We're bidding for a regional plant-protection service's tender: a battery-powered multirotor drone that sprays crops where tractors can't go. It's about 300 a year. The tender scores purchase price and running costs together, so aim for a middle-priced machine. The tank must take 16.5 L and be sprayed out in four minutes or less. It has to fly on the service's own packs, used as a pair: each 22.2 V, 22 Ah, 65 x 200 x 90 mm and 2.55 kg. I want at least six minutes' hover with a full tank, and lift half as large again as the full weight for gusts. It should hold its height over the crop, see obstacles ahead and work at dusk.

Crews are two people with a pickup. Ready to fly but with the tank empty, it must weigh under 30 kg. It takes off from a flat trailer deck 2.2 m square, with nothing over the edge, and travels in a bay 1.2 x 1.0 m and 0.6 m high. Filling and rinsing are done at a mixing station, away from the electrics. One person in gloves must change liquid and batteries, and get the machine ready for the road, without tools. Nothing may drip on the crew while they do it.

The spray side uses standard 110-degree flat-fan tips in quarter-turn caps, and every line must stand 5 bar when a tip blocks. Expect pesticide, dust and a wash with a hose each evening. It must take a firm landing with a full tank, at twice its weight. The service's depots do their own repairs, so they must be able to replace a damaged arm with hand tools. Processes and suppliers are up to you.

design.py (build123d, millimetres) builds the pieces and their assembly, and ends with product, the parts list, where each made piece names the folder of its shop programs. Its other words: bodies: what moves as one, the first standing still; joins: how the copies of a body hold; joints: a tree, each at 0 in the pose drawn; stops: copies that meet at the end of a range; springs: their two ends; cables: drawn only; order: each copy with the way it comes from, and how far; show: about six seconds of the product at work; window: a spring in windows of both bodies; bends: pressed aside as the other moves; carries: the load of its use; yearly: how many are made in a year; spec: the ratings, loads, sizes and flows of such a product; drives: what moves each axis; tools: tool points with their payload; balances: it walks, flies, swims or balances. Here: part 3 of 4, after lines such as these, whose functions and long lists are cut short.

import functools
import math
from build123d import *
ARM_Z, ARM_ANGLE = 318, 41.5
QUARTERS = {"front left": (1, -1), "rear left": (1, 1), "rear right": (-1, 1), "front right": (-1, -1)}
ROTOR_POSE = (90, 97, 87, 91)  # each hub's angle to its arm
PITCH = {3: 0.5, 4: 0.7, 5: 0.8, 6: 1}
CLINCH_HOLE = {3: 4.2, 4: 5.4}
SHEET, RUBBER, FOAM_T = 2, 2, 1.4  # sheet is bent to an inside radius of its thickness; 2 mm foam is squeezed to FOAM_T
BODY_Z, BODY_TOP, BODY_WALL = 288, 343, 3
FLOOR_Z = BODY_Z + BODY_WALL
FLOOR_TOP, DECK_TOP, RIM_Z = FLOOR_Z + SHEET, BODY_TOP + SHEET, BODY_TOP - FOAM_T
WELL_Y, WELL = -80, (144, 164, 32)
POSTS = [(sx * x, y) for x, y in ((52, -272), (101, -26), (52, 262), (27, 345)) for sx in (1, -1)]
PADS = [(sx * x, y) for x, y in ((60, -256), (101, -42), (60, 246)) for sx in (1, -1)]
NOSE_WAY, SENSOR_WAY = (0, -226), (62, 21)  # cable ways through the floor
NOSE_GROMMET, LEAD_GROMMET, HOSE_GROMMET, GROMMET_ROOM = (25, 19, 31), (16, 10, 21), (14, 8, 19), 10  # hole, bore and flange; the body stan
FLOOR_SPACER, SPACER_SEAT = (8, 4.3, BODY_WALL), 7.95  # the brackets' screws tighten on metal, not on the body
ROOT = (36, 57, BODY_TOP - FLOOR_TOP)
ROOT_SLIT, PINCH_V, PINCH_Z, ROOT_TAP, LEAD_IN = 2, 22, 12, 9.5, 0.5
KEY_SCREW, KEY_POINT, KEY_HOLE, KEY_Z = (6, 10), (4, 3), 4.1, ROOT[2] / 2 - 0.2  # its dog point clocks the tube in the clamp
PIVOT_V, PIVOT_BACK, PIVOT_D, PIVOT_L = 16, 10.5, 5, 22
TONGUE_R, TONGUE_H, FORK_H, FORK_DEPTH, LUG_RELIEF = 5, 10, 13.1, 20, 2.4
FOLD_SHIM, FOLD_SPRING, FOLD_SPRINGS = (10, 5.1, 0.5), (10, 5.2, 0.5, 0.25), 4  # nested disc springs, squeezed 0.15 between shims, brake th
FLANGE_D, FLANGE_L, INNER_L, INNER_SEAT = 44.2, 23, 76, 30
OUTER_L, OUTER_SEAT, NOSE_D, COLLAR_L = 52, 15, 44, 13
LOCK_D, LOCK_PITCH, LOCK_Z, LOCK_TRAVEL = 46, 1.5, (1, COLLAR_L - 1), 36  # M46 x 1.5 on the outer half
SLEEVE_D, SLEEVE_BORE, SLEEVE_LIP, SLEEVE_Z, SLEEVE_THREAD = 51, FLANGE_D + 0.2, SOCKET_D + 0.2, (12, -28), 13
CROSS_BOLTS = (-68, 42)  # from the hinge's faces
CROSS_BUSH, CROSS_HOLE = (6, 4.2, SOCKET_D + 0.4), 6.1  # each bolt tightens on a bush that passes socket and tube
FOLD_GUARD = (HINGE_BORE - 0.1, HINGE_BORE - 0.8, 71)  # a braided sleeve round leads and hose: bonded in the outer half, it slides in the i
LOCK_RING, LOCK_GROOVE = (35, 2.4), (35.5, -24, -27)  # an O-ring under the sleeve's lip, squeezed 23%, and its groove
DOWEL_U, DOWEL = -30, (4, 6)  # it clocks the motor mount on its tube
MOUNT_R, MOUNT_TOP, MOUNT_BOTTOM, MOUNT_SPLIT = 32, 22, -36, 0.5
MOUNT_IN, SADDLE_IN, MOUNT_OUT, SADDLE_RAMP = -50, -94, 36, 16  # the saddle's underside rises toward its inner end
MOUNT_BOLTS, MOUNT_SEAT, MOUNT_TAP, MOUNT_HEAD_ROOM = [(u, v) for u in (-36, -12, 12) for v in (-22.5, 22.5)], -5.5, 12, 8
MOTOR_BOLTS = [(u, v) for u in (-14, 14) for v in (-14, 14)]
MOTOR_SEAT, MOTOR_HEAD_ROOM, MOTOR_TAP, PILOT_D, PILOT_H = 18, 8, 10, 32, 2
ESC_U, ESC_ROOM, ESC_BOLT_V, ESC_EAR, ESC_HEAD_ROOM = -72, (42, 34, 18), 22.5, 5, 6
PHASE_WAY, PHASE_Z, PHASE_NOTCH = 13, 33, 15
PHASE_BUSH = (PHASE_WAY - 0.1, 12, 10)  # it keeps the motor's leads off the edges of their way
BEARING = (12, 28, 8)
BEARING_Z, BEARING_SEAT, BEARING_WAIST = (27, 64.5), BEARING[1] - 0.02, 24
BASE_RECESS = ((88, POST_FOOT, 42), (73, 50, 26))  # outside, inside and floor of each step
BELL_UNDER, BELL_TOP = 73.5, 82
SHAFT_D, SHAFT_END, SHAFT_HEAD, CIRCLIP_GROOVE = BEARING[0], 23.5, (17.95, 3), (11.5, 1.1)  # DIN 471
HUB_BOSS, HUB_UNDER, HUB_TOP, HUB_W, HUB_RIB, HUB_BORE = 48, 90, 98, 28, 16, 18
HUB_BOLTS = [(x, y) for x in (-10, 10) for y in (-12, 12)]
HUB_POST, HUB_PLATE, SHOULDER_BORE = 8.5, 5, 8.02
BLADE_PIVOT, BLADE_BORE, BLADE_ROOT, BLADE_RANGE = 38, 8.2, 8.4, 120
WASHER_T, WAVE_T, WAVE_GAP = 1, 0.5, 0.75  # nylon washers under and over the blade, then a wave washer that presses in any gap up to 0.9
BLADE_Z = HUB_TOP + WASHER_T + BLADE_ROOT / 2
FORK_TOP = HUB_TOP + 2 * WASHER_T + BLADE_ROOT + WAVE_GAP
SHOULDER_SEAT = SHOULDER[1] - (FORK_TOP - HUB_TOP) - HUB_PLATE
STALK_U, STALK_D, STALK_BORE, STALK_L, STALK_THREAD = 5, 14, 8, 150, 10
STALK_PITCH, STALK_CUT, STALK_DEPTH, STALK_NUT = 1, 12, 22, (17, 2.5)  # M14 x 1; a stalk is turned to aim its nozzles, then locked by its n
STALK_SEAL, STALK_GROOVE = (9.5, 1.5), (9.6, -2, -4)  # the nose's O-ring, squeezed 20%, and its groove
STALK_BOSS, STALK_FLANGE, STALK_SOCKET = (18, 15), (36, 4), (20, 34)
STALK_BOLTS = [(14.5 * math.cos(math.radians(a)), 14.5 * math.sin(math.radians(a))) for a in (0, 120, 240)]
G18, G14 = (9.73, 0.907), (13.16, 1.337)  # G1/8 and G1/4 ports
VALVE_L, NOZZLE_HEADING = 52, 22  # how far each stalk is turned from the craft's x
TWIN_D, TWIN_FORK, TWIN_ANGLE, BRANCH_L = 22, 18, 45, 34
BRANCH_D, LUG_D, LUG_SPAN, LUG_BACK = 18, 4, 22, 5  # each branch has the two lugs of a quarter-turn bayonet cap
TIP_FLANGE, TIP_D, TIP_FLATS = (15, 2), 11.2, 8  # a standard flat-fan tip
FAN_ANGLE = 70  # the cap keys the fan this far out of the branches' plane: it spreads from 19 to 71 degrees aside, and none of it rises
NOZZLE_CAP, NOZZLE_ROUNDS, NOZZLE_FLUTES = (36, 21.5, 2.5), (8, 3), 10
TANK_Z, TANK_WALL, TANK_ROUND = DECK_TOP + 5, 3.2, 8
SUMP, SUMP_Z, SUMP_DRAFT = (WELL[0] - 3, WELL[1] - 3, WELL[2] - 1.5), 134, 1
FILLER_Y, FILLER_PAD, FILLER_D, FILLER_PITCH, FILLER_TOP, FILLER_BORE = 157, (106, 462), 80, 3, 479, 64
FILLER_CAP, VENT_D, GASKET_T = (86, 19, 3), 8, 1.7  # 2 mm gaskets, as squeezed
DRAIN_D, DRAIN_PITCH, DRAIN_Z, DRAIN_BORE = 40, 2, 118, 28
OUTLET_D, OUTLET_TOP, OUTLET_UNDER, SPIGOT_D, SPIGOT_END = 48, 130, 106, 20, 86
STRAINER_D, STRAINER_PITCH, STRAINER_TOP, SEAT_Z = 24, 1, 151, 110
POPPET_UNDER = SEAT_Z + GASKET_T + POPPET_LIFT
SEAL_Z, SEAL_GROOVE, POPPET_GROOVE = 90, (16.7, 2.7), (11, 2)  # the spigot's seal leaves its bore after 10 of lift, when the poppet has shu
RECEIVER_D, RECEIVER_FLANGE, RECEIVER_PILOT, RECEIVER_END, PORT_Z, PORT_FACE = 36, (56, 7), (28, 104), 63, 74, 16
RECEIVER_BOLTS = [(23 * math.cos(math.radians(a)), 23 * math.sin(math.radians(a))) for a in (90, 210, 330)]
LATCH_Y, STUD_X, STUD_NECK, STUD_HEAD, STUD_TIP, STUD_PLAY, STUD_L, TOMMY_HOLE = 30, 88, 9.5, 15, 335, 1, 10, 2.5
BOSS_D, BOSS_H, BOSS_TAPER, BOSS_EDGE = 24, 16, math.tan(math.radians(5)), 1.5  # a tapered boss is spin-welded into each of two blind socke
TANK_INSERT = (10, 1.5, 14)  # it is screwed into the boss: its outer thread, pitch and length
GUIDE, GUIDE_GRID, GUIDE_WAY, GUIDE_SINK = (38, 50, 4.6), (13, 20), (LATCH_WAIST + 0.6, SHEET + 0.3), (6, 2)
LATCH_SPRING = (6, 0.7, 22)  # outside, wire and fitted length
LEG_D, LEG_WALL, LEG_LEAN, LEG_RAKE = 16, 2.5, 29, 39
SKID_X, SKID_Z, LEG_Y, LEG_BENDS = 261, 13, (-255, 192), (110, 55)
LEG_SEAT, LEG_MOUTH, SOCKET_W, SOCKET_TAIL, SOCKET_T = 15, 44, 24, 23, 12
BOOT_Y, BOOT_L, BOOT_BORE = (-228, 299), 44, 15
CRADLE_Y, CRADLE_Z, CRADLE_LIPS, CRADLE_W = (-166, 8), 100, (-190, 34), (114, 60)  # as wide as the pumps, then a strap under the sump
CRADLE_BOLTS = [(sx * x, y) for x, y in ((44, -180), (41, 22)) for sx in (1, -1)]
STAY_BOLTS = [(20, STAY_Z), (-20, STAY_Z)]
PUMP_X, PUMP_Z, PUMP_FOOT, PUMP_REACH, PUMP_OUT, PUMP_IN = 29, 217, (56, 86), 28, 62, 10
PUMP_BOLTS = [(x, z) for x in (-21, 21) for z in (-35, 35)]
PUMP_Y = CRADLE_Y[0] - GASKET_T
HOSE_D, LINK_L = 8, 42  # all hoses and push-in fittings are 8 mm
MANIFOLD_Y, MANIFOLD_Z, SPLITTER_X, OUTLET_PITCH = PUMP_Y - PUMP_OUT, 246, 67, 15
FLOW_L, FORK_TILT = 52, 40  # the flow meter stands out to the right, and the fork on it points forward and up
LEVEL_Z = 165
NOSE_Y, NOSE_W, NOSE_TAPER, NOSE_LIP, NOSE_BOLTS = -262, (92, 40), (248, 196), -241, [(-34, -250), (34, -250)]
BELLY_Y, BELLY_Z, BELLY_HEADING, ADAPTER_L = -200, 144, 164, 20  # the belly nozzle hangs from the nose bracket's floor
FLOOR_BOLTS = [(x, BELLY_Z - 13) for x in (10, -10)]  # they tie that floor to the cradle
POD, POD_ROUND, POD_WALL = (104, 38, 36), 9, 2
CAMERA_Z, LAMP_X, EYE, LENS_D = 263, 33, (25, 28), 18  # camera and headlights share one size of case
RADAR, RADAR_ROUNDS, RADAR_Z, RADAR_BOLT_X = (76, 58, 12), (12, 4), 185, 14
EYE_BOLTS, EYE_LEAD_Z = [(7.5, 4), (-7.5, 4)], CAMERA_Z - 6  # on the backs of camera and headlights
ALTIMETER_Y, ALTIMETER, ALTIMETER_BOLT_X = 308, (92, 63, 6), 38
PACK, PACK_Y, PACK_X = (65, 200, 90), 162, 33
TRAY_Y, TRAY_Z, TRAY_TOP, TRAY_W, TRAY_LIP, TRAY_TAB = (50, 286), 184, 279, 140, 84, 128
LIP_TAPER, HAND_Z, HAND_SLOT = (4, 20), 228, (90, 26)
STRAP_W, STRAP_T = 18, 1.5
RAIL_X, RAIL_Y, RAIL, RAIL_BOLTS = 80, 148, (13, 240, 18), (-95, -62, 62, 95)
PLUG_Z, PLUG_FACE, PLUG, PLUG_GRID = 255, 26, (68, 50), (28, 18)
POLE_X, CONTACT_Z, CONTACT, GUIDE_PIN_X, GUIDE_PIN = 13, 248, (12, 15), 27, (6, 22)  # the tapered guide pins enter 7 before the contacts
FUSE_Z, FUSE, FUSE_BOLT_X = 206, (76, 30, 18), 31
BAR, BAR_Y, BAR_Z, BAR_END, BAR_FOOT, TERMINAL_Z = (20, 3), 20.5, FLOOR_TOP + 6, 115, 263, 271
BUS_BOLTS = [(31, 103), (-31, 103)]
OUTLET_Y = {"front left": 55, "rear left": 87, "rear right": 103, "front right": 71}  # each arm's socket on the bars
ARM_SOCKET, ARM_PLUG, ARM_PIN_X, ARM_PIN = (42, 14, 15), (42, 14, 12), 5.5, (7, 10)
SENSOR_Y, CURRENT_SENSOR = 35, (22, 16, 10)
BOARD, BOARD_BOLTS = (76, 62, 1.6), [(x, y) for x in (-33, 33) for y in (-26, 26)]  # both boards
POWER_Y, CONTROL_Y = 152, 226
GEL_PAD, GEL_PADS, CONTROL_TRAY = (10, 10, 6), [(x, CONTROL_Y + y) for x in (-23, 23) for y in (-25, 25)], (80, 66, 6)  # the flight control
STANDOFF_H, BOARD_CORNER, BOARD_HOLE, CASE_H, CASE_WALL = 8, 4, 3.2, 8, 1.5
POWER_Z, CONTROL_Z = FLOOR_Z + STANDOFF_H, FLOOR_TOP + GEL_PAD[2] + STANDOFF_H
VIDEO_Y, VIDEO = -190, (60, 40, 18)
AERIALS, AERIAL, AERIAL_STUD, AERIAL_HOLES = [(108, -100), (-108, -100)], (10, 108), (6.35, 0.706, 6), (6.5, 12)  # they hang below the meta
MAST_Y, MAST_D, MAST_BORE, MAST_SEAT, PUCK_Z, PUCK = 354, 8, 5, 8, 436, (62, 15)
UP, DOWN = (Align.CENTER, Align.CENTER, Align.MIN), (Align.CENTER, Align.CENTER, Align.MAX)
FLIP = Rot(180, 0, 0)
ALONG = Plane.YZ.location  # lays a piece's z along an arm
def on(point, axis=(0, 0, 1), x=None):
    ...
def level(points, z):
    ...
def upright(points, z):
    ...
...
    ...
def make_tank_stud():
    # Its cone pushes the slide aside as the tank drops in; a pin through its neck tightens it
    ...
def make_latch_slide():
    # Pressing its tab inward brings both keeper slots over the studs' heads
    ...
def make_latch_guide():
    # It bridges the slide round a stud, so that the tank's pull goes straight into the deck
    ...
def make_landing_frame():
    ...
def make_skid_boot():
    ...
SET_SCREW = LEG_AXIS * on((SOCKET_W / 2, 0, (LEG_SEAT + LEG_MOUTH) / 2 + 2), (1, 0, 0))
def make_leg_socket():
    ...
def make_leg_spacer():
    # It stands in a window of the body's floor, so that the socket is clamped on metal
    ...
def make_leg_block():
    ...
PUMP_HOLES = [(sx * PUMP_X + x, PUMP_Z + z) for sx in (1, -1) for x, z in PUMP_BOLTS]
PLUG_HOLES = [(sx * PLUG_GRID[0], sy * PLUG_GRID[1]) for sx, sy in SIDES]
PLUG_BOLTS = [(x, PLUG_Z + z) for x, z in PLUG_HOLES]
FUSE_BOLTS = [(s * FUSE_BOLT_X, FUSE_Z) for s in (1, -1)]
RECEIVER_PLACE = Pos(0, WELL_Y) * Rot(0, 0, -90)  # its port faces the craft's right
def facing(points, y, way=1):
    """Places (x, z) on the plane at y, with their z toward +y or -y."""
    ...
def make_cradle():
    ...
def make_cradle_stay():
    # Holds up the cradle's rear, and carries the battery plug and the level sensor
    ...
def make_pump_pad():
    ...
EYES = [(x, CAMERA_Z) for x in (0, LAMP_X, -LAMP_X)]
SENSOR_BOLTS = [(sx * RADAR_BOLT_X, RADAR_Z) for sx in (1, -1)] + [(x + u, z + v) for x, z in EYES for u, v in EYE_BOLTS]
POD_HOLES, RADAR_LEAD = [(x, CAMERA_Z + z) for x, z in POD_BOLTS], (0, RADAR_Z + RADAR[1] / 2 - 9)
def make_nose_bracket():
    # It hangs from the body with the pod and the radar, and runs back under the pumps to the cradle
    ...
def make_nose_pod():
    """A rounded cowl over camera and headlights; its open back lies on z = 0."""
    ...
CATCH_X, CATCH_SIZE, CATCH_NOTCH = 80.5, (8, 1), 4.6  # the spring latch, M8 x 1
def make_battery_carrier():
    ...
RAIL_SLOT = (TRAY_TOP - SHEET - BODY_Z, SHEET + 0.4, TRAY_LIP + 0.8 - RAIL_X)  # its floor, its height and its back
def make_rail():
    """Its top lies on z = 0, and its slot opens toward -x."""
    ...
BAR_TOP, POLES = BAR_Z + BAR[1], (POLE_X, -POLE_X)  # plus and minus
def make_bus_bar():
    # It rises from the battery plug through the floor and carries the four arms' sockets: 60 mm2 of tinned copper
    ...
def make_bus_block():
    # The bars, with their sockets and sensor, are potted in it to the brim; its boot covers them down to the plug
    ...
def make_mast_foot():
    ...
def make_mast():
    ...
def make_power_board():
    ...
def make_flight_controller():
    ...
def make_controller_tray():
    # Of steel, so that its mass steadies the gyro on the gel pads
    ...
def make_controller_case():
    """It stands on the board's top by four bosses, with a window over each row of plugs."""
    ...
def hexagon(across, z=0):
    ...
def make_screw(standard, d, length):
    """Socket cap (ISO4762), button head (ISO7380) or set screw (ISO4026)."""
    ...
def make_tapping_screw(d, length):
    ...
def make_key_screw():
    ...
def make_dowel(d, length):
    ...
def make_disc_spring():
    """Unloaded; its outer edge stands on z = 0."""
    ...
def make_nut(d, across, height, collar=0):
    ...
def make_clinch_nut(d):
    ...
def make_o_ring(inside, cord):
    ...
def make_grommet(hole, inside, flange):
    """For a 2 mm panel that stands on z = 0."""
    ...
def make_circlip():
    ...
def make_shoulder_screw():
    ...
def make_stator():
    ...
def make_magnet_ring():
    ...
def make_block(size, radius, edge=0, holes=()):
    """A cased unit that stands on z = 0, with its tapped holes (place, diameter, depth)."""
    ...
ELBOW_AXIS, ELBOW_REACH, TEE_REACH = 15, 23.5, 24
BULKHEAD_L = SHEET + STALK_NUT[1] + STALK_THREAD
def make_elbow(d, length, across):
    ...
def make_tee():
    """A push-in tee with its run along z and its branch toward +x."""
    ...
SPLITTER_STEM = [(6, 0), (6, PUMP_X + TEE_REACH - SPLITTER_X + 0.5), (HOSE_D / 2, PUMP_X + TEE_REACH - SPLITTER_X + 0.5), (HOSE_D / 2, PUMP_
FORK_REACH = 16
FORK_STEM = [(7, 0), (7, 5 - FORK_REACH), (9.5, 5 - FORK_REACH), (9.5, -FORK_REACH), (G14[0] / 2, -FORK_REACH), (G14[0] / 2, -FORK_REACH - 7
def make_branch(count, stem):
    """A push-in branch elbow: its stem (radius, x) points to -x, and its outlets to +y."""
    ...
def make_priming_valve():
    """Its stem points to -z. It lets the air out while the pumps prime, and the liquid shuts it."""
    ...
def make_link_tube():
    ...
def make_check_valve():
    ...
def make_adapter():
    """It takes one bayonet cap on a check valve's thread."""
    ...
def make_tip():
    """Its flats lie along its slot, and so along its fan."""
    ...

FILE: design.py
def make_nozzle_cap():
    """A quarter-turn bayonet cap with a keyed slot for the tip. Its floor's inside lies on z = 0, and it opens toward -z."""
    (d, height, wall), play = NOZZLE_CAP, 0.3
    ledge, reach = -TIP_FLANGE[1] - GASKET_T - LUG_BACK - LUG_D / 2, LUG_SPAN / 2 + play
    with BuildPart() as cap:
        with Locations((0, 0, wall)):
            Cylinder(d / 2, height, align=DOWN)
        for end, radius in zip((-1, 0), NOZZLE_ROUNDS):
            fillet(cap.edges().group_by(Axis.Z)[end], radius)
        with PolarLocations(d / 2 + 2.2, NOZZLE_FLUTES, 180 / NOZZLE_FLUTES):  # for the fingers
            Cylinder(3, 2 * height, mode=Mode.SUBTRACT)
        with BuildSketch(Plane.XY.offset(ledge)):  # the lugs' tracks
            Circle(reach)
            with PolarLocations(0, 2, 138):
                Polygon((1, 0), (2 * reach, -reach), (2 * reach, reach), align=None, mode=Mode.SUBTRACT)
        extrude(amount=LUG_D + 2 * play, mode=Mode.SUBTRACT)
        with Locations((0, 0, ledge + LUG_D)):  # their ways in
            Box(LUG_D + 2 * play, 2 * reach + play, height, align=DOWN, mode=Mode.SUBTRACT)
        bore([(0, 0, 0)], GASKETS["Tip gasket"][0] + 0.2, height)  # the seat of tip and gasket
        bore([(0, 0, play - TIP_FLANGE[1] - GASKET_T)], BRANCH_D + play, height)
        with Locations(*[Rot(0, 0, angle) * Pos(BRANCH_D / 2 + 2 * play, 0, ledge - 0.6) * ALONG for angle in (10, 190)]):  # detents
            Cylinder(1, 2.5, align=UP)
        with BuildSketch():
            Circle((TIP_D + play) / 2)
            Rectangle(TIP_FLATS + 0.1, d, rotation=FAN_ANGLE, mode=Mode.INTERSECT)
        extrude(amount=wall, mode=Mode.SUBTRACT)
    return cap.part


def make_vent():
    """Its barb lies on z = 0; the umbrella lets air in and no liquid out."""
    wall = FILLER_CAP[2]
    return turned([(3.6, 1.5), (4.4, 0), (VENT_D / 2, 0), (VENT_D / 2, -wall), (6, -wall), (6, -wall - 4)], [(0, 1.5), (0, 0.5), (3, 0.5), (3, -wall - 4)])


def make_tank_insert():
    d, pitch, length = TANK_INSERT
    return turned([(d / 2 - pitch / 2, length), (d / 2, length - pitch), (d / 2, 0)], [(3, length), (3, 0)])


def make_strainer():
    with BuildPart() as strainer:
        revolve(half_section([(STRAINER_D / 2, STRAINER_TOP + 2), (STRAINER_D / 2, SEAT_Z + 2.5)], [(0, STRAINER_TOP + 2), (0, STRAINER_TOP - 3), (4.5, STRAINER_TOP - 3), (4.5, STRAINER_TOP), (10, STRAINER_TOP), (10, SEAT_Z + 2.5)]), Axis.Z)
        with Locations((0, 0, DRAIN_Z + 1)), PolarLocations(11, 12):
            Box(4, 2.5, STRAINER_TOP - DRAIN_Z - 4, align=UP, mode=Mode.SUBTRACT)
    return strainer.part


def make_flow_meter():
    with BuildPart() as meter:
        revolve(half_section([(9.5, FLOW_L), (9.5, 0), (G14[0] / 2, 0), (G14[0] / 2, -6.5)]), Axis.Z)
        with Locations(on((0, 0, FLOW_L / 2), (0, 1, 0))):
            Cylinder(18, 24)
        bore([(0, 0, FLOW_L)], G14[0], 10)
        Hole(4)
    return meter.part


PUMP_HEAD, PUMP_MOTOR, PUMP_STUB_Z, PUMP_INLET_Z = (54, 39), (46, 44), MANIFOLD_Z - TEE_REACH - PUMP_Z, -PUMP_FOOT[1] / 2 - 14


def make_pump():
    """Its foot lies on y = 0, the head hangs below the motor."""
    under = -PUMP_FOOT[1] / 2
    with BuildPart() as pump:
        with BuildSketch(Plane.XZ):
            RectangleRounded(*PUMP_FOOT, 4)
        extrude(amount=9)
        with Locations((0, -PUMP_REACH, under)):
            Cylinder(PUMP_HEAD[0] / 2, PUMP_HEAD[1], align=UP)
            Cylinder(PUMP_MOTOR[0] / 2, PUMP_MOTOR[1] - under, align=UP)
        with Locations((0, -PUMP_OUT, under + 14)):  # outlet
            Cylinder(7.5, PUMP_STUB_Z - under - 14, align=UP)
            Cylinder(HOSE_D / 2, PUMP_STUB_Z - under + 2, align=UP)
            Box(12, 10, 14, align=(Align.CENTER, Align.MIN, Align.MIN))
        with Locations((0, -PUMP_IN, under)):  # inlet
            Cylinder(8, under - PUMP_INLET_Z, align=DOWN)
        bore([(0, -PUMP_OUT, PUMP_STUB_Z + 16)], 5.5, 40)
        bore(inverted([(0, -PUMP_IN)], PUMP_INLET_Z), HOSE_D + 0.05, 14)
        bore([(0, -PUMP_REACH, PUMP_MOTOR[1])], 6.05, 30.5)
        bore(facing(PUMP_BOLTS, 0), 4, 8)
    return pump.part


LENS_Z = POD[2] - 1


def make_eye():
    """The round case of camera or headlight, with a seat for its lens."""
    d, length = EYE
    with BuildPart() as case:
        revolve(half_section([(LENS_D / 2 + 1, LENS_Z + 2), (LENS_D / 2 + 1, length + 2), (d / 2, length), (d / 2, 0)], [(LENS_D / 2, LENS_Z + 2), (LENS_D / 2, LENS_Z), (0, LENS_Z), (0, 0)]), Axis.Z)
        bore(inverted(EYE_BOLTS, 0), 4, 8)
    return case.part


def make_lens():
    with BuildPart() as lens:
        with Locations((0, 0, LENS_Z)):
            Cylinder(LENS_D / 2 - 0.1, 3, align=UP)
        fillet(lens.edges().sort_by(Axis.Z)[-1], 2)
    return lens.part


def make_forward_radar():
    with BuildPart() as radar:
        add(make_block(RADAR, RADAR_ROUNDS[0], 0, [((x, 0, 0), 4, 8) for x, z in SENSOR_BOLTS[:2]]))
        fillet(radar.edges().group_by(Axis.Z)[-1], RADAR_ROUNDS[1])
    return radar.part


TERMINALS, TERMINAL_FACE = [(x, PLUG_Z - TERMINAL_Z) for x in POLES], BAR_Y - BAR[1] / 2 - CRADLE_Y[1]


def make_connector(depth, male):
    """Half of the floating blind-mate battery connector; its back lies on z = 0. The plug's y points down, and it takes the bus bars in two slots."""
    up = -1 if male else 1
    contacts, guides = [(x, up * (CONTACT_Z - PLUG_Z), depth) for x in POLES], [(x, 0, depth) for x in (GUIDE_PIN_X, -GUIDE_PIN_X)]
    with BuildPart() as half:
        add(make_block((*PLUG, depth), 3, 0, [(place, 3, 8) for place in level(PLUG_HOLES, 0)]))
        for places, (d, length), taper, play in ((contacts, CONTACT, 1, 0.2), (guides, GUIDE_PIN, 2, 0.1)):
            r = (d + play) / 2
            pin = turned([(d / 2 - taper, length), (d / 2, length - 3 * taper), (d / 2, 0)] if male else [(r + taper, 0), (r, -taper), (r, -length - 0.5)])
            with Locations(*places):
                add(pin, mode=Mode.ADD if male else Mode.SUBTRACT)
        if male:
            with Locations(*[(x, PLUG_Z - BAR_FOOT, TERMINAL_FACE) for x in POLES]):
                Box(BAR[0] + 0.2, PLUG[1], BAR[1] + 0.1, align=(Align.CENTER, Align.MAX, Align.MIN), mode=Mode.SUBTRACT)
            bore(level(TERMINALS, depth), 12, depth - TERMINAL_FACE - BAR[1])
            bore(level(TERMINALS, TERMINAL_FACE), 6, 9)
    return half.part


def make_arm_connector(male):
    """The socket stands on the bars; the plug's pins point down into it."""
    d, length = ARM_PIN
    with BuildPart() as half:
        if male:
            add(make_block(ARM_PLUG, 2, 1))
            with GridLocations(2 * ARM_PIN_X, 0, 2, 1):
                Cylinder(d / 2, length, align=DOWN)
        else:
            add(make_block(ARM_SOCKET, 2, 0, [((x, 0, 0), 5, 9) for x in POLES]))
            bore([(x, 0, ARM_SOCKET[2]) for x in (ARM_PIN_X, -ARM_PIN_X)], d + 0.05, length + 0.5)
    return half.part


def make_carrier_grip():
    """Edge trim for the top of the hand slot, which lies on z = 0."""
    with BuildPart() as trim:
        with BuildSketch(Plane.YZ):
            with Locations((0, 2)):
                RectangleRounded(8, 12, 3.5)
            Rectangle(SHEET, 12, align=(Align.CENTER, Align.MIN), mode=Mode.SUBTRACT)
        extrude(amount=(HAND_SLOT[0] - HAND_SLOT[1]) / 2 - 2, both=True)
    return trim.part


def make_aerial():
    """It hangs from z = 0 by its stud."""
    (d, length), (stud, _, reach) = AERIAL, AERIAL_STUD
    return turned([(stud / 2, reach), (stud / 2, 0), (d / 2, 0), (d / 2, -22), (d / 2 - 1, -26), (d / 2 - 1.5, 1.5 - length), (d / 2 - 3, -length)])


def make_strap():
    with BuildPart() as strap:
        with BuildSketch(Plane.YZ):
            with Locations((0, (PACK[2] - SHEET) / 2)):
                RectangleRounded(PACK[1] + 2 * STRAP_T, PACK[2] + SHEET + 2 * STRAP_T, STRAP_T)
                Rectangle(PACK[1], PACK[2] + SHEET, mode=Mode.SUBTRACT)
        extrude(amount=STRAP_W / 2, both=True)
    return strap.part


CATCH_THREAD, CATCH_TRAVEL, CATCH_HEX, CATCH_NUT, CATCH_BEVEL = 15, 4, 5, 4, 3.2


def make_catch_body():
    with BuildPart() as body:
        extrude(hexagon(10), CATCH_HEX)
        Cylinder(CATCH_SIZE[0] / 2, CATCH_THREAD, align=DOWN)
        Hole(2.03)
    return body.part


def make_catch_pin():
    """Its bevel faces the carrier's lip, which presses it down on the way in; a ring pulls it."""
    head, tip = CATCH_HEX + 0.3, -CATCH_THREAD - CATCH_TRAVEL
    with BuildPart() as pin:
        revolve(half_section([(3, head + 6), (3.5, head + 5.5), (3.5, head), (2, head), (2, tip)]), Axis.Z)
        with Locations(Pos(0, 0, head + 14) * ALONG):
            Torus(11, 1)
        with BuildSketch(Plane.YZ):
            Polygon((2, tip), (-2, tip + CATCH_BEVEL), (-2, tip), align=None)
        extrude(amount=3, both=True, mode=Mode.SUBTRACT)
    return pin.part


def make_puck():
    d, height = PUCK
    return turned([(d / 2 - 14, height), (d / 2 - 3, height - 3), (d / 2, height - 7), (d / 2, 3), (d / 2 - 4, 0), (7, 0), (6, -12)], [(0, height), (0, 0), (MAST_D / 2 + 0.05, 0), (MAST_D / 2 + 0.05, -12)])


# ---- Where each copy stands

HOSE_Z = ARM_Z + MOUNT_BOTTOM + STALK_BOSS[1] + ELBOW_AXIS
POPPET_SPRING = (12.8, 10, STRAINER_TOP - POPPET_TOP)
SUMP_AXIS = Pos(0, WELL_Y)
FILLER = Pos(0, FILLER_Y, FILLER_TOP + GASKET_T)
CROSSINGS = [hinge * on((-CROSS_BUSH[2] / 2, 0, z), (1, 0, 0)) for hinge in HINGES for z in CROSS_BOLTS]
HUBS = [arm * Rot(0, 0, angle) for arm, angle in zip(ARMS, ROTOR_POSE)]
BLADES = [hub * Rot(0, 0, turn) * Pos(BLADE_PIVOT, 0, BLADE_Z) for hub in HUBS for turn in (0, 180)]
STALKS = [arm * Pos(STALK_U, 0, MOUNT_BOTTOM) for arm in ARMS]
BELLY, BELLY_ELBOW = Pos(0, BELLY_Y, BELLY_Z), Pos(0, BELLY_Y, BELLY_Z + SHEET) * Rot(0, 0, BELLY_HEADING)
VALVES = [Pos(stalk.position) * Pos(0, 0, STALK_TOP - STALK_L + STALK_THREAD) * Rot(0, 0, NOZZLE_HEADING) for stalk in STALKS] + [BELLY * Pos(0, 0, -STALK_NUT[1])]
*TWINS, BELLY_FOOT = [valve * Pos(0, 0, -VALVE_L) for valve in VALVES]
ADAPTER = BELLY_FOOT * Rot(0, 0, FAN_ANGLE - 90)  # the belly's fan lies across the flight path
TIPS = [twin * branch * Pos(0, 0, BRANCH_L) for twin in TWINS for branch in BRANCHES] + [ADAPTER * Pos(0, 0, -ADAPTER_L) * FLIP]
LEAN = math.radians(LEG_LEAN)
FRAMES = [on((sx * SKID_X, 0, SKID_Z), (math.cos(LEAN), 0, sx * math.sin(LEAN)), (0, 1, 0)) for sx in (1, -1)]

PUMPS = [Pos(sx * PUMP_X, PUMP_Y, PUMP_Z) for sx in (1, -1)]
SPLITTERS = [Pos(sx * SPLITTER_X, MANIFOLD_Y, MANIFOLD_Z) * Rot(0, 90 - 90 * sx, 0) for sx in (1, -1)]
FLOW_METER = on((-PORT_FACE, WELL_Y, PORT_Z), (-1, 0, 0))
FORK = Pos(-PORT_FACE - FLOW_L - FORK_REACH, WELL_Y, PORT_Z) * Rot(-FORK_TILT, 0, 0) * Rot(0, 0, 180)
RAILS = [Pos(RAIL_X, RAIL_Y, BODY_Z), Pos(-RAIL_X, RAIL_Y, BODY_Z) * Rot(0, 0, 180)]
CATCH = Pos(CATCH_X, RAIL_Y, BODY_Z + RAIL_SLOT[0] - 1.5 - CATCH_THREAD) * FLIP  # its lock nut holds it 1.5 under the carrier's lip, with the bevel aft
PACK_Z, CONTROL_TOP, POWER_TOP = TRAY_Z + SHEET, CONTROL_Z + BOARD[2], POWER_Z + BOARD[2]
BRAKES = [hinge * on((PIVOT_V, TONGUE_Y + TONGUE_H / 2, -PIVOT_BACK), (0, 1, 0)) for hinge in HINGES]
BRAKE_H = FORK_H - TONGUE_H
STACK_Z = (BRAKE_H - FOLD_SPRINGS * FOLD_SPRING[2] - FOLD_SPRING[3]) / 2
OUTLETS = [(0, y) for y in OUTLET_Y.values()]


def each(frames, places):
    return [frame * place for frame in frames for place in places]


PLACES = {
    "Body": [Pos()], "Floor plate": [Pos(0, 0, FLOOR_Z)], "Deck": [Pos(0, 0, BODY_TOP)], "Root clamp": ROOTS,
    "Deck post": upright(POSTS, FLOOR_TOP), "Board standoff": upright(POWER_POSTS + BUS_BOLTS, FLOOR_Z), "Tank pad": inverted(PADS, DECK_TOP),
    "Nose grommet": upright([NOSE_WAY], FLOOR_Z), "Lead grommet": upright(LEAD_WAYS, FLOOR_Z), "Hose grommet": upright(HOSE_WAYS, FLOOR_Z), "Floor spacer": upright(SPACED_BOLTS, BODY_Z),
    "Rim seal": [Pos(0, 0, RIM_Z)], "Well collar": [Pos()], "Well seal": [Pos(0, 0, RIM_Z)], "Key screw": each(ROOTS, [Pos(0, 0, KEY_Z)]),
    "Floor screw": inverted(FRAME_BOLTS, FLOOR_Z), "Deck screw": upright(FRAME_BOLTS, DECK_TOP), "Pinch screw": each(ROOTS, [Pos(0, PINCH_V, PINCH_Z)]),
    # arms
    "Front tube": each(HINGES[::3], [Pos(0, 0, -INNER_SEAT) * FLIP]), "Rear tube": each(HINGES[1:3], [Pos(0, 0, -INNER_SEAT) * FLIP]),
    "Inner hinge": HINGES, "Outer hinge": HINGES, "Lock sleeve": HINGES, "Outer tube": each(HINGES, [Pos(0, 0, OUTER_SEAT)]),
    "Hinge pin": each(HINGES, [on((PIVOT_V, -PIVOT_L / 2, -PIVOT_BACK), (0, 1, 0))]),
    "Cross bush": CROSSINGS, "Cross bolt": each(CROSSINGS, [Pos(0, 0, CROSS_BUSH[2])]), "Cross nut": each(CROSSINGS, [FLIP]),
    "Lock ring": each(HINGES, [Pos(0, 0, sum(LOCK_GROOVE[1:]) / 2)]), "Fold guard": each(HINGES, [Pos(0, 0, OUTER_SEAT - FOLD_GUARD[2])]),
    "Fold shim": each(BRAKES, [Pos(), Pos(0, 0, BRAKE_H - FOLD_SHIM[2])]), "Fold spring": each(BRAKES, [Pos(0, 0, STACK_Z + k * FOLD_SPRING[2]) for k in range(FOLD_SPRINGS)]),
    "Mount dowel": each(ARMS, [Pos(DOWEL_U, 0, MOUNT_TOP - DOWEL[1])]),
    "Mount top": ARMS, "Mount bottom": ARMS, "End cap": each(ARMS, [Pos(MOUNT_OUT, 0) * ALONG]), "Mount screw": each(ARMS, inverted(MOUNT_BOLTS, MOUNT_SEAT)),
    "Controller housing": ARMS, "Speed controller": each(ARMS, [Pos(ESC_U, 0, MOUNT_TOP)]),
    "Housing screw": each(ARMS, upright(ESC_BOLTS, MOUNT_TOP + ESC_EAR)),
    # motors and propellers
    "Phase bush": each(ARMS, [on((-BASE_RECESS[1][0] / 2, 0, PHASE_Z), (-1, 0, 0))]),
    "Motor base": ARMS, "Stator": ARMS, "Motor screw": each(ARMS, inverted(MOTOR_BOLTS, MOTOR_SEAT)), "Magnet ring": HUBS, "Bell": HUBS, "Motor shaft": HUBS,
    "Bearing outer ring": each(ARMS, [Pos(0, 0, z) for z in BEARING_Z]), "Bearing inner ring": each(ARMS, [Pos(0, 0, z) for z in BEARING_Z]),
    "Shim": each(ARMS, [Pos(0, 0, POST_TOP)]), "Circlip": each(ARMS, [Pos(0, 0, GROOVE_Z[0] + 0.05)]),
    "Hub": HUBS, "Hub plate": each(HUBS, [Pos(0, 0, FORK_TOP)]), "Hub screw": each(HUBS, upright(HUB_BOLTS, FORK_TOP + HUB_PLATE)), "Blade screw": each(HUBS, upright(PIVOTS, HUB_TOP - SHOULDER_SEAT)),
    "Clockwise blade": BLADES[0:2] + BLADES[4:6], "Anticlockwise blade": BLADES[2:4] + BLADES[6:8],
    "Blade washer": each(BLADES, [Pos(0, 0, -BLADE_ROOT / 2 - WASHER_T)]), "Friction washer": each(BLADES, [Pos(0, 0, BLADE_ROOT / 2)]), "Wave washer": each(BLADES, [Pos(0, 0, BLADE_ROOT / 2 + WASHER_T)]),
    # stalks and nozzles
    "Stalk flange": STALKS, "Stalk elbow": each(STALKS, [Pos(0, 0, STALK_BOSS[1]) * Rot(0, 0, 180)]), "Stalk seal": each(STALKS, [Pos(0, 0, STALK_TOP + sum(STALK_GROOVE[1:]) / 2)]),
    "Stalk screw": each(STALKS, inverted(STALK_BOLTS, -STALK_FLANGE[1])), "Stalk": each(STALKS, [Pos(0, 0, STALK_TOP)]), "Check valve": VALVES, "Twin body": TWINS, "Twin insert": TWINS,
    "Stalk nut": each(STALKS, [Pos(0, 0, -STALK_SOCKET[1]) * FLIP]) + [BELLY * FLIP], "Belly elbow": [BELLY_ELBOW], "Belly adapter": [ADAPTER],
    "Tip gasket": each(TIPS, [Pos(0, 0, (GASKET_T - RUBBER) / 2)]), "Nozzle tip": each(TIPS, [Pos(0, 0, GASKET_T + TIP_FLANGE[1]) * Rot(0, 0, FAN_ANGLE)]), "Nozzle cap": each(TIPS, [Pos(0, 0, GASKET_T + TIP_FLANGE[1])]),
    # tank and latch
    "Tank": [Pos()], "Tank grip": [Pos()], "Filler neck": [Pos(0, FILLER_Y, FILLER_PAD[1])], "Drain neck": inverted([(0, WELL_Y)], SUMP_Z),
    "Filler cap": [FILLER], "Filler gasket": [FILLER * Pos(0, 0, -(GASKET_T + RUBBER) / 2)], "Cap vent": [FILLER * Pos(0, 0, FILLER_CAP[2])],
    "Outlet": [SUMP_AXIS], "Outlet gasket": [SUMP_AXIS * Pos(0, 0, GASKET_Z + (GASKET_T - RUBBER) / 2)], "Outlet seal": [SUMP_AXIS * Pos(0, 0, SEAL_Z)], "Strainer": [SUMP_AXIS],
    "Poppet": [SUMP_AXIS], "Poppet seal": [SUMP_AXIS * Pos(0, 0, POPPET_UNDER - 1)], "Poppet spring": [SUMP_AXIS * Pos(0, 0, POPPET_TOP)],
    "Tank boss": upright(STUDS, TANK_Z), "Tank insert": upright(STUDS, TANK_Z), "Tank stud": upright(STUDS, 0), "Latch slide": [Pos()], "Latch guide": upright(STUDS, DECK_TOP),
    "Latch spring": [Pos(-LATCH_SPRING[2] / 2, LATCH_Y, DECK_TOP) * ALONG], "Guide screw": upright(GUIDE_BOLTS, DECK_TOP + GUIDE[2] - GUIDE_SINK[1]),
    "Sheet nut": inverted(GUIDE_BOLTS, BODY_TOP),
    # landing gear
    "Landing frame": FRAMES, "Skid boot": [on((sx * SKID_X, y - BOOT_L / 2, SKID_Z), (0, 1, 0)) for sx in (1, -1) for y in BOOT_Y],
    "Leg socket": LEGS, "Leg screw": inverted(LEG_BOLTS, BODY_Z - SOCKET_T), "Leg set screw": each(LEGS, [SET_SCREW]), "Leg spacer": LEGS,
    "Leg block": [leg * Pos(0, 0, ARM_Z - BODY_Z) * Rot(0 if sx == sy else 180, 0, 0) for leg, (sx, sy) in zip(LEGS, SIDES)], "Block screw": upright(LEG_BOLTS, DECK_TOP),
    # pumps and plumbing
    "Cradle": [Pos()], "Cradle stay": [Pos()], "Stay screw": facing(STAY_BOLTS, CRADLE_Y[1]) + facing(FLOOR_BOLTS, CRADLE_Y[0] + SHEET), "Bracket screw": upright(CRADLE_BOLTS + NOSE_BOLTS, FLOOR_TOP),
    "Bracket nut": facing(STAY_BOLTS, CRADLE_Y[1] - 2 * SHEET, -1) + inverted(CRADLE_BOLTS + NOSE_BOLTS, BODY_Z - SHEET) + facing(FLOOR_BOLTS, CRADLE_Y[0] - SHEET, -1),
    "Receiver": [RECEIVER_PLACE], "Lift pin": [SUMP_AXIS * Pos(0, 0, PIN_Z)], "Receiver screw": each([RECEIVER_PLACE], upright(RECEIVER_BOLTS, CRADLE_Z + SHEET)), "Flow meter": [FLOW_METER],
    "Suction fork": [FORK], "Pump": PUMPS, "Pump rotor": each(PUMPS, [Pos(0, -PUMP_REACH, PUMP_MOTOR[1])]),
    "Pump pad": facing([(PUMP_X, PUMP_Z), (-PUMP_X, PUMP_Z)], PUMP_Y + (GASKET_T - RUBBER) / 2), "Pump screw": facing(PUMP_HOLES, CRADLE_Y[0] + SHEET),
    "Pump tee": [on((sx * PUMP_X, MANIFOLD_Y, MANIFOLD_Z), (1, 0, 0), (0, 0, -1)) for sx in (1, -1)], "Link tube": [Pos(-LINK_L / 2, MANIFOLD_Y, MANIFOLD_Z) * ALONG],
    "Splitter": SPLITTERS, "Priming valve": facing([(SPLITTER_X, MANIFOLD_Z - OUTLET_PITCH)], MANIFOLD_Y + TEE_REACH),
    "Level sensor": facing([(0, LEVEL_Z)], CRADLE_Y[1] - SHEET, -1),
    # sensors
    "Nose bracket": [Pos()], "Forward radar": facing([(0, RADAR_Z)], NOSE_Y, -1), "Camera": facing(EYES[:1], NOSE_Y, -1), "Headlight": facing(EYES[1:], NOSE_Y, -1), "Headlight lens": facing(EYES[1:], NOSE_Y, -1),
    "Camera lens": facing(EYES[:1], NOSE_Y, -1), "Nose pod": facing(EYES[:1], NOSE_Y, -1), "Pod screw": facing(POD_HOLES, NOSE_Y + SHEET),
    "Sensor screw": facing(SENSOR_BOLTS, NOSE_Y + SHEET), "Height radar": inverted([(0, ALTIMETER_Y)], BODY_Z), "Altimeter screw": upright(ALTIMETER_BOLTS, FLOOR_TOP),
    "Mast foot": [Pos(0, MAST_Y, DECK_TOP)], "Mast nut": inverted([(0, MAST_Y)], BODY_TOP), "Mast": [Pos(0, MAST_Y, DECK_TOP + MAST_SEAT)], "Satellite puck": [Pos(0, MAST_Y, PUCK_Z)],
    "Aerial": upright(AERIALS, FLOOR_Z), "Aerial nut": upright(AERIALS, FLOOR_TOP),
    # batteries and boards
    "Battery carrier": [Pos()], "Battery pack": upright([(PACK_X, PACK_Y), (-PACK_X, PACK_Y)], PACK_Z), "Battery strap": upright([(PACK_X, PACK_Y), (-PACK_X, PACK_Y)], PACK_Z),
    "Battery socket": facing([(0, PLUG_Z)], TRAY_Y[0], -1), "Battery plug": facing([(0, PLUG_Z)], CRADLE_Y[1]), "Main fuse": facing([(0, FUSE_Z)], TRAY_Y[0], -1),
    "Connector screw": facing(PLUG_BOLTS + FUSE_BOLTS, TRAY_Y[0] + SHEET) + facing(PLUG_BOLTS, CRADLE_Y[1] - SHEET, -1),
    "Carrier grip": [Pos(0, TRAY_Y[1] - SHEET / 2, HAND_Z + HAND_SLOT[1] / 2)], "Terminal screw": facing([(x, TERMINAL_Z) for x in POLES], BAR_Y + BAR[1] / 2),
    "Bus bar": [Pos(x, 0) for x in POLES], "Bus block": [Pos()], "Bus screw": inverted([(x, y) for _, y in OUTLETS for x in POLES], BAR_Z), "Current sensor": [Pos(POLES[1], SENSOR_Y, BAR_TOP)],
    "Arm socket": upright(OUTLETS, BAR_TOP), "Arm plug": upright(OUTLETS, BAR_TOP + ARM_SOCKET[2]),
    "Rail": RAILS, "Rail screw": upright(RAIL_HOLES, FLOOR_TOP), "Catch body": [CATCH], "Catch pin": [CATCH], "Catch nut": inverted([(CATCH_X, RAIL_Y)], BODY_Z - RAIL[2]),
    "Power board": [Pos(0, POWER_Y, POWER_Z)], "Board screw": upright(POWER_POSTS, POWER_TOP) + upright(BUS_BOLTS, BAR_TOP), "Flight controller": [Pos(0, CONTROL_Y, CONTROL_Z)],
    "Gel pad": upright(GEL_PADS, FLOOR_TOP), "Controller tray": [Pos(0, CONTROL_Y, CONTROL_Z - STANDOFF_H)], "Tray standoff": upright(CONTROL_POSTS, CONTROL_Z - STANDOFF_H),
    "Controller case": [Pos(0, CONTROL_Y, CONTROL_TOP)], "Case screw": upright(CONTROL_POSTS, CONTROL_TOP + CASE_H), "Video link": [Pos(0, VIDEO_Y, FLOOR_TOP)],
}


def placed(name, piece):
    return [place * piece for place in PLACES[name]]


if __name__ == "__main__":
    assembly = Compound(children=[
        *placed("Body", make_body()),  # Body
        *placed("Floor plate", make_floor_plate()),  # Floor plate
        *placed("Deck", make_deck()),  # Deck
        *placed("Rim seal", make_rim_seal()),  # Rim seal
        *placed("Well collar", make_well_collar()),  # Well collar
        *placed("Well seal", make_well_seal()),  # Well seal
        *placed("Root clamp", make_root_clamp()),  # Root clamp
        *placed("Deck post", make_nut(4, 7, ROOT[2])),  # Deck post
        *placed("Board standoff", tube(CLINCH_HOLE[3], 3, STANDOFF_H)),  # Board standoff
        *placed("Tank pad", turned([(10, 0), (8.4, -5)])),  # Tank pad
        *placed("Nose grommet", make_grommet(*NOSE_GROMMET)),  # Nose grommet
        *placed("Lead grommet", make_grommet(*LEAD_GROMMET)),  # Lead grommet
        *placed("Hose grommet", make_grommet(*HOSE_GROMMET)),  # Hose grommet
        *placed("Floor spacer", tube(*FLOOR_SPACER)),  # Floor spacer
        *placed("Front tube", make_inner_tube(-1)),  # Front tube
        *placed("Rear tube", make_inner_tube(1)),  # Rear tube
        *placed("Inner hinge", make_inner_hinge()),  # Inner hinge
        *placed("Outer hinge", make_outer_hinge()),  # Outer hinge
        *placed("Hinge pin", make_dowel(PIVOT_D, PIVOT_L)),  # Hinge pin
        *placed("Fold shim", tube(*FOLD_SHIM)),  # Fold shim
        *placed("Fold spring", make_disc_spring()),  # Fold spring
        *placed("Lock sleeve", make_lock_sleeve()),  # Lock sleeve
        *placed("Lock ring", make_o_ring(*LOCK_RING)),  # Lock ring
        *placed("Cross bush", make_cross_bush()),  # Cross bush
        *placed("Fold guard", tube(*FOLD_GUARD)),  # Fold guard
        *placed("Outer tube", make_outer_tube()),  # Outer tube
        *placed("Mount top", make_mount_top()),  # Mount top
        *placed("Mount bottom", make_mount_bottom()),  # Mount bottom
        *placed("Mount dowel", make_dowel(*DOWEL)),  # Mount dowel
        *placed("End cap", make_end_cap()),  # End cap
        *placed("Controller housing", make_controller_housing()),  # Controller housing
        *placed("Speed controller", make_block((ESC_ROOM[0] - 0.4, ESC_ROOM[1] - 0.4, ESC_ROOM[2]), 4.5)),  # Speed controller
        *placed("Motor base", make_motor_base()),  # Motor base
        *placed("Phase bush", tube(*PHASE_BUSH)),  # Phase bush
        *placed("Stator", make_stator()),  # Stator
        *placed("Magnet ring", make_magnet_ring()),  # Magnet ring
        *placed("Bell", make_bell()),  # Bell
        *placed("Motor shaft", make_motor_shaft()),  # Motor shaft
        *placed("Bearing outer ring", turned([(14, 8), (14, 0)], [(11.5, 8), (11.5, 7.7), (8.65, 7.7), (8.65, 0.3), (11.5, 0.3), (11.5, 0)])),  # Bearing outer ring
        *placed("Bearing inner ring", tube(17.1, BEARING[0], BEARING[2])),  # Bearing inner ring
        *placed("Shim", tube(18, SHAFT_D + 0.1, BELL_UNDER - POST_TOP)),  # Shim
        *placed("Circlip", make_circlip()),  # Circlip
        *placed("Hub", make_hub()),  # Hub
        *placed("Hub plate", make_hub_plate()),  # Hub plate
        *placed("Clockwise blade", make_blade(True)),  # Clockwise blade
        *placed("Anticlockwise blade", make_blade()),  # Anticlockwise blade
        *placed("Blade washer", tube(16, 8.4, WASHER_T)),  # Blade washer
        *placed("Friction washer", tube(16, 8.4, WASHER_T)),  # Friction washer
        *placed("Wave washer", tube(16, 8.4, WAVE_T)),  # Wave washer
        *placed("Blade screw", make_shoulder_screw()),  # Blade screw
        *placed("Stalk flange", make_stalk_flange()),  # Stalk flange
        *placed("Stalk elbow", make_elbow(G18[0], 6, 13)),  # Stalk elbow
        *placed("Stalk seal", make_o_ring(*STALK_SEAL)),  # Stalk seal
        *placed("Stalk", make_stalk()),  # Stalk
        *placed("Belly elbow", make_elbow(STALK_D, BULKHEAD_L, STALK_NUT[0])),  # Belly elbow
        *placed("Belly adapter", make_adapter()),  # Belly adapter
        *placed("Stalk nut", make_nut(STALK_D, *STALK_NUT)),  # Stalk nut
        *placed("Check valve", make_check_valve()),  # Check valve
        *placed("Twin insert", make_twin_insert()),  # Twin insert
        *placed("Twin body", make_twin_body()),  # Twin body
        *placed("Tip gasket", make_gasket(*GASKETS["Tip gasket"])),  # Tip gasket
        *placed("Nozzle tip", make_tip()),  # Nozzle tip
        *placed("Nozzle cap", make_nozzle_cap()),  # Nozzle cap
        *placed("Tank", make_tank()),  # Tank
        *placed("Tank grip", make_tank_grip()),  # Tank grip
        *placed("Filler neck", make_filler_neck()),  # Filler neck
        *placed("Drain neck", make_drain_neck()),  # Drain neck
        *placed("Filler cap", make_filler_cap()),  # Filler cap
        *placed("Filler gasket", make_gasket(*GASKETS["Filler gasket"])),  # Filler gasket
        *placed("Cap vent", make_vent()),  # Cap vent
        *placed("Outlet", make_outlet()),  # Outlet
        *placed("Outlet gasket", make_gasket(*GASKETS["Outlet gasket"])),  # Outlet gasket
        *placed("Outlet seal", make_o_ring(16.5, 2)),  # Outlet seal
        *placed("Strainer", make_strainer()),  # Strainer
        *placed("Poppet", make_poppet()),  # Poppet
        *placed("Poppet seal", make_o_ring(11, 2)),  # Poppet seal
        *placed("Poppet spring", tube(*POPPET_SPRING)),  # Poppet spring
        *placed("Tank boss", make_tank_boss()),  # Tank boss
        *placed("Tank insert", make_tank_insert()),  # Tank insert
        *placed("Tank stud", make_tank_stud()),  # Tank stud
        *placed("Latch slide", make_latch_slide()),  # Latch slide
        *placed("Latch guide", make_latch_guide()),  # Latch guide
        *placed("Latch spring", tube(LATCH_SPRING[0], LATCH_SPRING[0] - 2 * LATCH_SPRING[1], LATCH_SPRING[2])),  # Latch spring
        *placed("Landing frame", make_landing_frame()),  # Landing frame
        *placed("Skid boot", make_skid_boot()),  # Skid boot
        *placed("Leg socket", make_leg_socket()),  # Leg socket
        *placed("Leg spacer", make_leg_spacer()),  # Leg spacer
        *placed("Leg block", make_leg_block()),  # Leg block
        *placed("Cradle", make_cradle()),  # Cradle
        *placed("Cradle stay", make_cradle_stay()),  # Cradle stay
        *placed("Receiver", make_receiver()),  # Receiver
        *placed("Lift pin", make_lift_pin()),  # Lift pin
        *placed("Flow meter", make_flow_meter()),  # Flow meter
        *placed("Suction fork", make_branch(2, FORK_STEM)),  # Suction fork
        *placed("Pump", make_pump()),  # Pump
        *placed("Pump rotor", turned([(20, 18), (23, 15), (23, 0.5), (3, 0.5), (3, -30)])),  # Pump rotor
        *placed("Pump pad", make_pump_pad()),  # Pump pad
        *placed("Pump tee", make_tee()),  # Pump tee
        *placed("Link tube", make_link_tube()),  # Link tube
        *placed("Splitter", make_branch(3, SPLITTER_STEM)),  # Splitter
        *placed("Priming valve", make_priming_valve()),  # Priming valve
        *placed("Level sensor", turned([(12, 8), (14, 6), (14, 0)])),  # Level sensor
        *placed("Nose bracket", make_nose_bracket()),  # Nose bracket
        *placed("Nose pod", make_nose_pod()),  # Nose pod
        *placed("Forward radar", make_forward_radar()),  # Forward radar
        *placed("Camera", make_eye()),  # Camera
        *placed("Camera lens", make_lens()),  # Camera lens
        *placed("Headlight", make_eye()),  # Headlight
        *placed("Headlight lens", make_lens()),  # Headlight lens
        *placed("Height radar", make_block(ALTIMETER, 5, 1, [((x, 0, 0), 3, 4.5) for x, y in ALTIMETER_BOLTS])),  # Height radar
        *placed("Battery carrier", make_battery_carrier()),  # Battery carrier
        *placed("Carrier grip", make_carrier_grip()),  # Carrier grip
        *placed("Battery pack", make_block(PACK, 5)),  # Battery pack
        *placed("Battery strap", make_strap()),  # Battery strap
        *placed("Battery socket", make_connector(TRAY_Y[0] - PLUG_FACE, False)),  # Battery socket
        *placed("Battery plug", make_connector(PLUG_FACE - CRADLE_Y[1], True)),  # Battery plug
        *placed("Main fuse", make_block(FUSE, 3, 1, [((x, 0, 0), 3, 8) for x, z in FUSE_BOLTS])),  # Main fuse
        *placed("Bus bar", make_bus_bar()),  # Bus bar
        *placed("Bus block", make_bus_block()),  # Bus block
        *placed("Arm socket", make_arm_connector(False)),  # Arm socket
        *placed("Arm plug", make_arm_connector(True)),  # Arm plug
        *placed("Current sensor", make_block(CURRENT_SENSOR, 1.5, 0.5)),  # Current sensor
        *placed("Rail", make_rail()),  # Rail
        *placed("Catch body", make_catch_body()),  # Catch body
        *placed("Catch pin", make_catch_pin()),  # Catch pin
        *placed("Power board", make_power_board()),  # Power board
        *placed("Flight controller", make_flight_controller()),  # Flight controller
        *placed("Controller tray", make_controller_tray()),  # Controller tray
        *placed("Tray standoff", tube(CLINCH_HOLE[3], 3, STANDOFF_H)),  # Tray standoff
        *placed("Gel pad", make_block(GEL_PAD, 0.5)),  # Gel pad
        *placed("Controller case", make_controller_case()),  # Controller case
        *placed("Video link", make_block(VIDEO, 3, 1.5)),  # Video link
        *placed("Aerial", make_aerial()),  # Aerial
        *placed("Aerial nut", make_nut(AERIAL_STUD[0], 7.9, 1.8)),  # Aerial nut
        *placed("Mast foot", make_mast_foot()),  # Mast foot
        *placed("Mast", make_mast()),  # Mast

        *placed("Satellite puck", make_puck()),  # Satellite puck
        *placed("Floor screw", make_screw("ISO7380", 4, 10)),  # Floor screw
        *placed("Deck screw", make_screw("ISO7380", 4, 10)),  # Deck screw
        *placed("Pinch screw", make_screw("ISO4762", 5, 25)),  # Pinch screw
        *placed("Key screw", make_key_screw()),  # Key screw
        *placed("Cross bolt", make_screw("ISO7380", 4, 45)),  # Cross bolt
        *placed("Cross nut", make_nut(4, 7, 3.2, 1.8)),  # Cross nut
        *placed("Mount screw", make_screw("ISO4762", 4, 16)),  # Mount screw
        *placed("Motor screw", make_screw("ISO7380", 4, 12)),  # Motor screw
        *placed("Housing screw", make_screw("ISO4762", 3, 12)),  # Housing screw
        *placed("Hub screw", make_screw("ISO7380", 4, 40)),  # Hub screw
        *placed("Stalk screw", make_screw("ISO4762", 3, 16)),  # Stalk screw
        *placed("Leg screw", make_screw("ISO4762", 5, 25)),  # Leg screw
        *placed("Block screw", make_screw("ISO7380", 5, 10)),  # Block screw
        *placed("Leg set screw", make_screw("ISO4026", 5, 4)),  # Leg set screw
        *placed("Bracket screw", make_screw("ISO7380", 4, 10)),  # Bracket screw
        *placed("Bracket nut", make_clinch_nut(4)),  # Bracket nut
        *placed("Stay screw", make_screw("ISO7380", 4, 8)),  # Stay screw
        *placed("Rail screw", make_screw("ISO7380", 4, 12)),  # Rail screw
        *placed("Pump screw", make_screw("ISO7380", 4, 10)),  # Pump screw
        *placed("Sensor screw", make_screw("ISO7380", 4, 8)),  # Sensor screw
        *placed("Pod screw", make_tapping_screw(2.9, 9.5)),  # Pod screw
        *placed("Receiver screw", make_screw("ISO7380", 3, 8)),  # Receiver screw
        *placed("Connector screw", make_screw("ISO7380", 3, 8)),  # Connector screw
        *placed("Terminal screw", make_screw("ISO7380", 6, 10)),  # Terminal screw
        *placed("Bus screw", make_screw("ISO7380", 5, 10)),  # Bus screw
        *placed("Altimeter screw", make_screw("ISO7380", 3, 8)),  # Altimeter screw
        *placed("Board screw", make_screw("ISO7380", 3, 8)),  # Board screw
        *placed("Case screw", make_screw("ISO7380", 3, 16)),  # Case screw
        *placed("Guide screw", make_screw("ISO7380", 3, 6)),  # Guide screw
        *placed("Sheet nut", make_clinch_nut(3)),  # Sheet nut
        *placed("Catch nut", make_nut(CATCH_SIZE[0], 13, CATCH_NUT)),  # Catch nut
        *placed("Mast nut", make_nut(10, 16, 5)),  # Mast nut
    ])


# ---- The product


def copies(*names):
    return [f"{name}-{k + 1}" for name in names for k in range(len(PLACES[name]))]


def share(k, *names):
    """The copies that belong to arm k; the belly nozzle's come after those of the four arms."""
    out = []
    for name in names:
        count = len(PLACES[name]) // len(ARMS)
        out += copies(name)[k * count:(k + 1) * count]
    return out


def last(name):
    return copies(name)[-1]


def one(k, name):
    return share(k, name)[0]


def point(place, x=0, y=0, z=0):
    return [round(v, 3) for v in (place * Pos(x, y, z)).position]


def way(place, x=0, y=0, z=0):
    return [round(v, 6) for v in (place * Pos(x, y, z)).position - place.position]


def thread(male, d, pitch, start, end):
    """A thread along the piece's z, or between two points."""
    start, end = ([0, 0, v] if isinstance(v, (int, float)) else list(v) for v in (start, end))
    return {"male": male, "d": d, "pitch": pitch, "from": start, "to": end}


def holes(points, d, depth):
    return [thread(False, d, PITCH[d], (x, y, 0), (x, y, depth)) for x, y in points]


def made(material, finish, *names, **more):
    return {name: {"folder": name.lower().replace(" ", "_"), "material": material, "finish": finish, **more} for name in names}


def unit(name, material, finish, grams, **more):
    return {"bought": name, "material": material, "finish": finish, "grams": grams, **more}


ALLOY, SHEET_ALLOY, ACETAL = "aluminium 6061-T6", "aluminium 5052-H32", "acetal (POM)"
BRIGHT, BLACK, BLACK_PLASTIC, YELLOW = "aluminium", "black anodised", "black plastic", "#ffd400 plastic"
MOTOR_SET = "frameless outer-rotor brushless motor 9616, 110 KV, 44.4 V, 55 A continuous, 120 A for short times"
PUMP_UNIT = "brushless motor 48 V 60 W with driver and diaphragm pump head, 2.5 L/min, 5 bar"
CATCH_UNIT, LAMP_UNIT, CAMERA_UNIT = "spring latch M8x1 with pull ring, bevelled non-turning pin 4, travel 4", "LED headlight 12 V 5 W", "flight camera 12 V 1.5 W"
CONNECTOR = "anti-spark blind-mate battery {}, 2 poles 500 A, 600 A peak, 3 signal contacts, tapered guide pins"
NAMES = list(QUARTERS)
INNER_TUBES = ["Front tube-1", "Rear tube-1", "Rear tube-2", "Front tube-2"]
BLADE_COPIES = [copies(name)[i:i + 2] for i in (0, 2) for name in ("Clockwise blade", "Anticlockwise blade")]
NOZZLE = ("Stalk flange", "Stalk elbow", "Stalk seal", "Stalk nut", "Check valve", "Twin insert", "Twin body", "Tip gasket", "Nozzle tip", "Nozzle cap")

pieces = {
    **made("PA6", "#17181a plastic", "Body"),
    **made("aluminium 7075-T6", BLACK, "Floor plate"),
    **made(SHEET_ALLOY, BLACK, "Deck", "Cradle", "Cradle stay", "Nose bracket", "Battery carrier", "Leg spacer"),
    **made(ALLOY, BLACK, "Root clamp", "Front tube", "Rear tube", "Outer tube", "Inner hinge", "Leg socket", "Leg block", "Landing frame", "Mast", "Latch guide"),
    **made(ALLOY, BLACK, "Rail", threads=[thread(False, *CATCH_SIZE, (CATCH_X - RAIL_X, 0, -RAIL[2]), (CATCH_X - RAIL_X, 0, RAIL_SLOT[0]))]),
    **made(ALLOY, BLACK, "Outer hinge", threads=[thread(True, LOCK_D, LOCK_PITCH, *LOCK_Z)]),
    **made(ALLOY, BLACK, "Lock sleeve", threads=[thread(False, LOCK_D, LOCK_PITCH, SLEEVE_Z[0], LOCK_END)]),
    **made(ALLOY, BLACK, "Stalk flange", threads=[thread(False, STALK_D, STALK_PITCH, -STALK_SOCKET[1], STALK_CUT - STALK_SOCKET[1])]),
    **made(ALLOY, BLACK, "Stalk", threads=[thread(True, STALK_D, STALK_PITCH, *STALK_UPPER), thread(True, STALK_D, STALK_PITCH, -STALK_L, STALK_CUT - STALK_L)]),
    **made(ALLOY, BLACK, "Mast foot"),
    **made(ALLOY, BRIGHT, "Mount top", "Mount bottom", "End cap", "Controller housing", "Motor base", "Bell", "Hub", "Hub plate"),
    **made("stainless steel 303", "stainless steel", "Motor shaft", "Tank stud"),
    **made("stainless steel 303", "stainless steel", "Twin insert", threads=[thread(False, STALK_D, STALK_PITCH, 0, -STALK_CUT)]),
    **made("stainless steel 304", "stainless steel", "Cross bush", "Latch spring", "Poppet spring", "Controller tray"),
    **made("stainless steel 316", "stainless steel", "Lift pin"),
    **made("copper", "tin", "Bus bar"),
    **made("stainless steel 304", "black paint", "Latch slide"),
    **made("PA6-GF30", "#3b4044 plastic", "Clockwise blade", "Anticlockwise blade"),
    **made(ACETAL, BLACK_PLASTIC, "Outlet", threads=[thread(False, DRAIN_D, DRAIN_PITCH, OUTLET_TOP, DRAIN_Z)]),
    **made(ACETAL, BLACK_PLASTIC, "Poppet", "Receiver", "Twin body"),
    **made("PA6", BLACK_PLASTIC, "Link tube"),
    **made("HDPE", YELLOW, "Tank", "Tank grip"),
    **made("HDPE", YELLOW, "Tank boss", threads=[thread(False, *TANK_INSERT[:2], 0, BOSS_H)]),
    **made("HDPE", YELLOW, "Filler neck", threads=[thread(True, FILLER_D, FILLER_PITCH, FILLER_L, 0)]),
    **made("HDPE", YELLOW, "Drain neck", threads=[thread(True, DRAIN_D, DRAIN_PITCH, DRAIN_L, 0)]),
    **made("PP", BLACK_PLASTIC, "Filler cap", threads=[thread(False, FILLER_D, FILLER_PITCH, FILLER_CAP[2] - FILLER_CAP[1], -1)]),
    **made("rubber EPDM", "black rubber", "Tip gasket", "Filler gasket", "Outlet gasket", "Pump pad", "Skid boot"),
    **made("foam", "black rubber", "Rim seal", "Well seal"),
    **made("PA12", BLACK_PLASTIC, "Controller case", "Bus block", "Nose pod"),
    **made("PA6-GF30", BLACK_PLASTIC, "Well collar"),
    **made("FR4", "green", "Power board", "Flight controller"),
    "Stator": unit(MOTOR_SET, "electrical steel and copper", "copper", 560),
    "Magnet ring": unit(MOTOR_SET, "steel and magnets", "blackened steel", 150),
    "Speed controller": unit("potted sensorless speed controller 12S 120 A, 150 A peak, with opto-isolated pulse input and bullet sockets", "epoxy", BLACK_PLASTIC, 95),
    "Bearing outer ring": {"bought": "BEARING 6001"}, "Bearing inner ring": {"bought": "BEARING 6001"},
    "Shim": unit("shim ring 12 x 18 x 1, steel, DIN 988", "steel", "steel", 1.1),
    "Circlip": unit("shaft circlip DIN 471 12 x 1, groove 11.5 x 1.1", "spring steel", "blackened spring steel", 0.5, flexible=True),
    "Wave washer": {"bought": "DIN137 M8", "finish": "stainless steel"},
    **dict.fromkeys(("Blade washer", "Friction washer"), unit("plastic washer M8, 8.4 x 16 x 1, thin, nylon", "pa66", "white nylon", 0.17)),
    "Blade screw": unit("shoulder screw 8 x 20, M6, ISO 7379, stainless", "stainless steel", "stainless steel", 15, threads=[thread(True, 6, 1, -2.6, -11)]),
    "Hinge pin": {"bought": f"ISO2338 {PIVOT_D}x{PIVOT_L}"}, "Mount dowel": {"bought": f"ISO2338 {DOWEL[0]}x{DOWEL[1]}"},
    "Fold spring": unit("disc spring DIN 2093 A 10 x 5.2 x 0.5, 325 N", "spring steel", "blackened spring steel", 0.22, flexible=True),
    "Fold shim": unit("shim ring 5 x 10 x 0.5, steel, DIN 988", "steel", "steel", 0.23),
    "Key screw": unit("set screw with dog point M6 x 10, ISO 4028, stainless", "stainless steel", "stainless steel", 1.4, threads=[thread(True, KEY_SCREW[0], PITCH[6], 0, KEY_POINT[1] + 1 - KEY_SCREW[1])]),
    "Stalk nut": unit("thin panel nut M14x1, 17 across flats, 2.5 high", "stainless steel", "stainless steel", 2.2, threads=[thread(False, STALK_D, STALK_PITCH, 0, STALK_NUT[1])]),
    "Stalk elbow": unit("push-in elbow G1/8, 8 mm tube, swivelling, 10 bar", "pbt", BLACK_PLASTIC, 14, threads=[thread(True, *G18, 0, -6)]),
    "Belly elbow": unit("push-in bulkhead elbow M14x1, 8 mm tube, swivelling, 10 bar", "pbt", BLACK_PLASTIC, 18, threads=[thread(True, STALK_D, STALK_PITCH, 0, -BULKHEAD_L)]),
    "Belly adapter": unit("quarter-turn bayonet nozzle adapter, M14x1 inside", "acetal", BLACK_PLASTIC, 5, threads=[thread(False, STALK_D, STALK_PITCH, 0, -STALK_THREAD)]),
    "Check valve": unit("anti-drip diaphragm check valve M14x1 with face seals, opens at 0.7 bar", "PP", BLACK_PLASTIC, 28, threads=[thread(False, STALK_D, STALK_PITCH, 0, -STALK_THREAD), thread(True, STALK_D, STALK_PITCH, -VALVE_L, -VALVE_L - STALK_THREAD)]),
    "Nozzle tip": unit("flat-fan spray tip 110-015, 0.55 L/min at 2.6 bar", "acetal", YELLOW, 1.5),
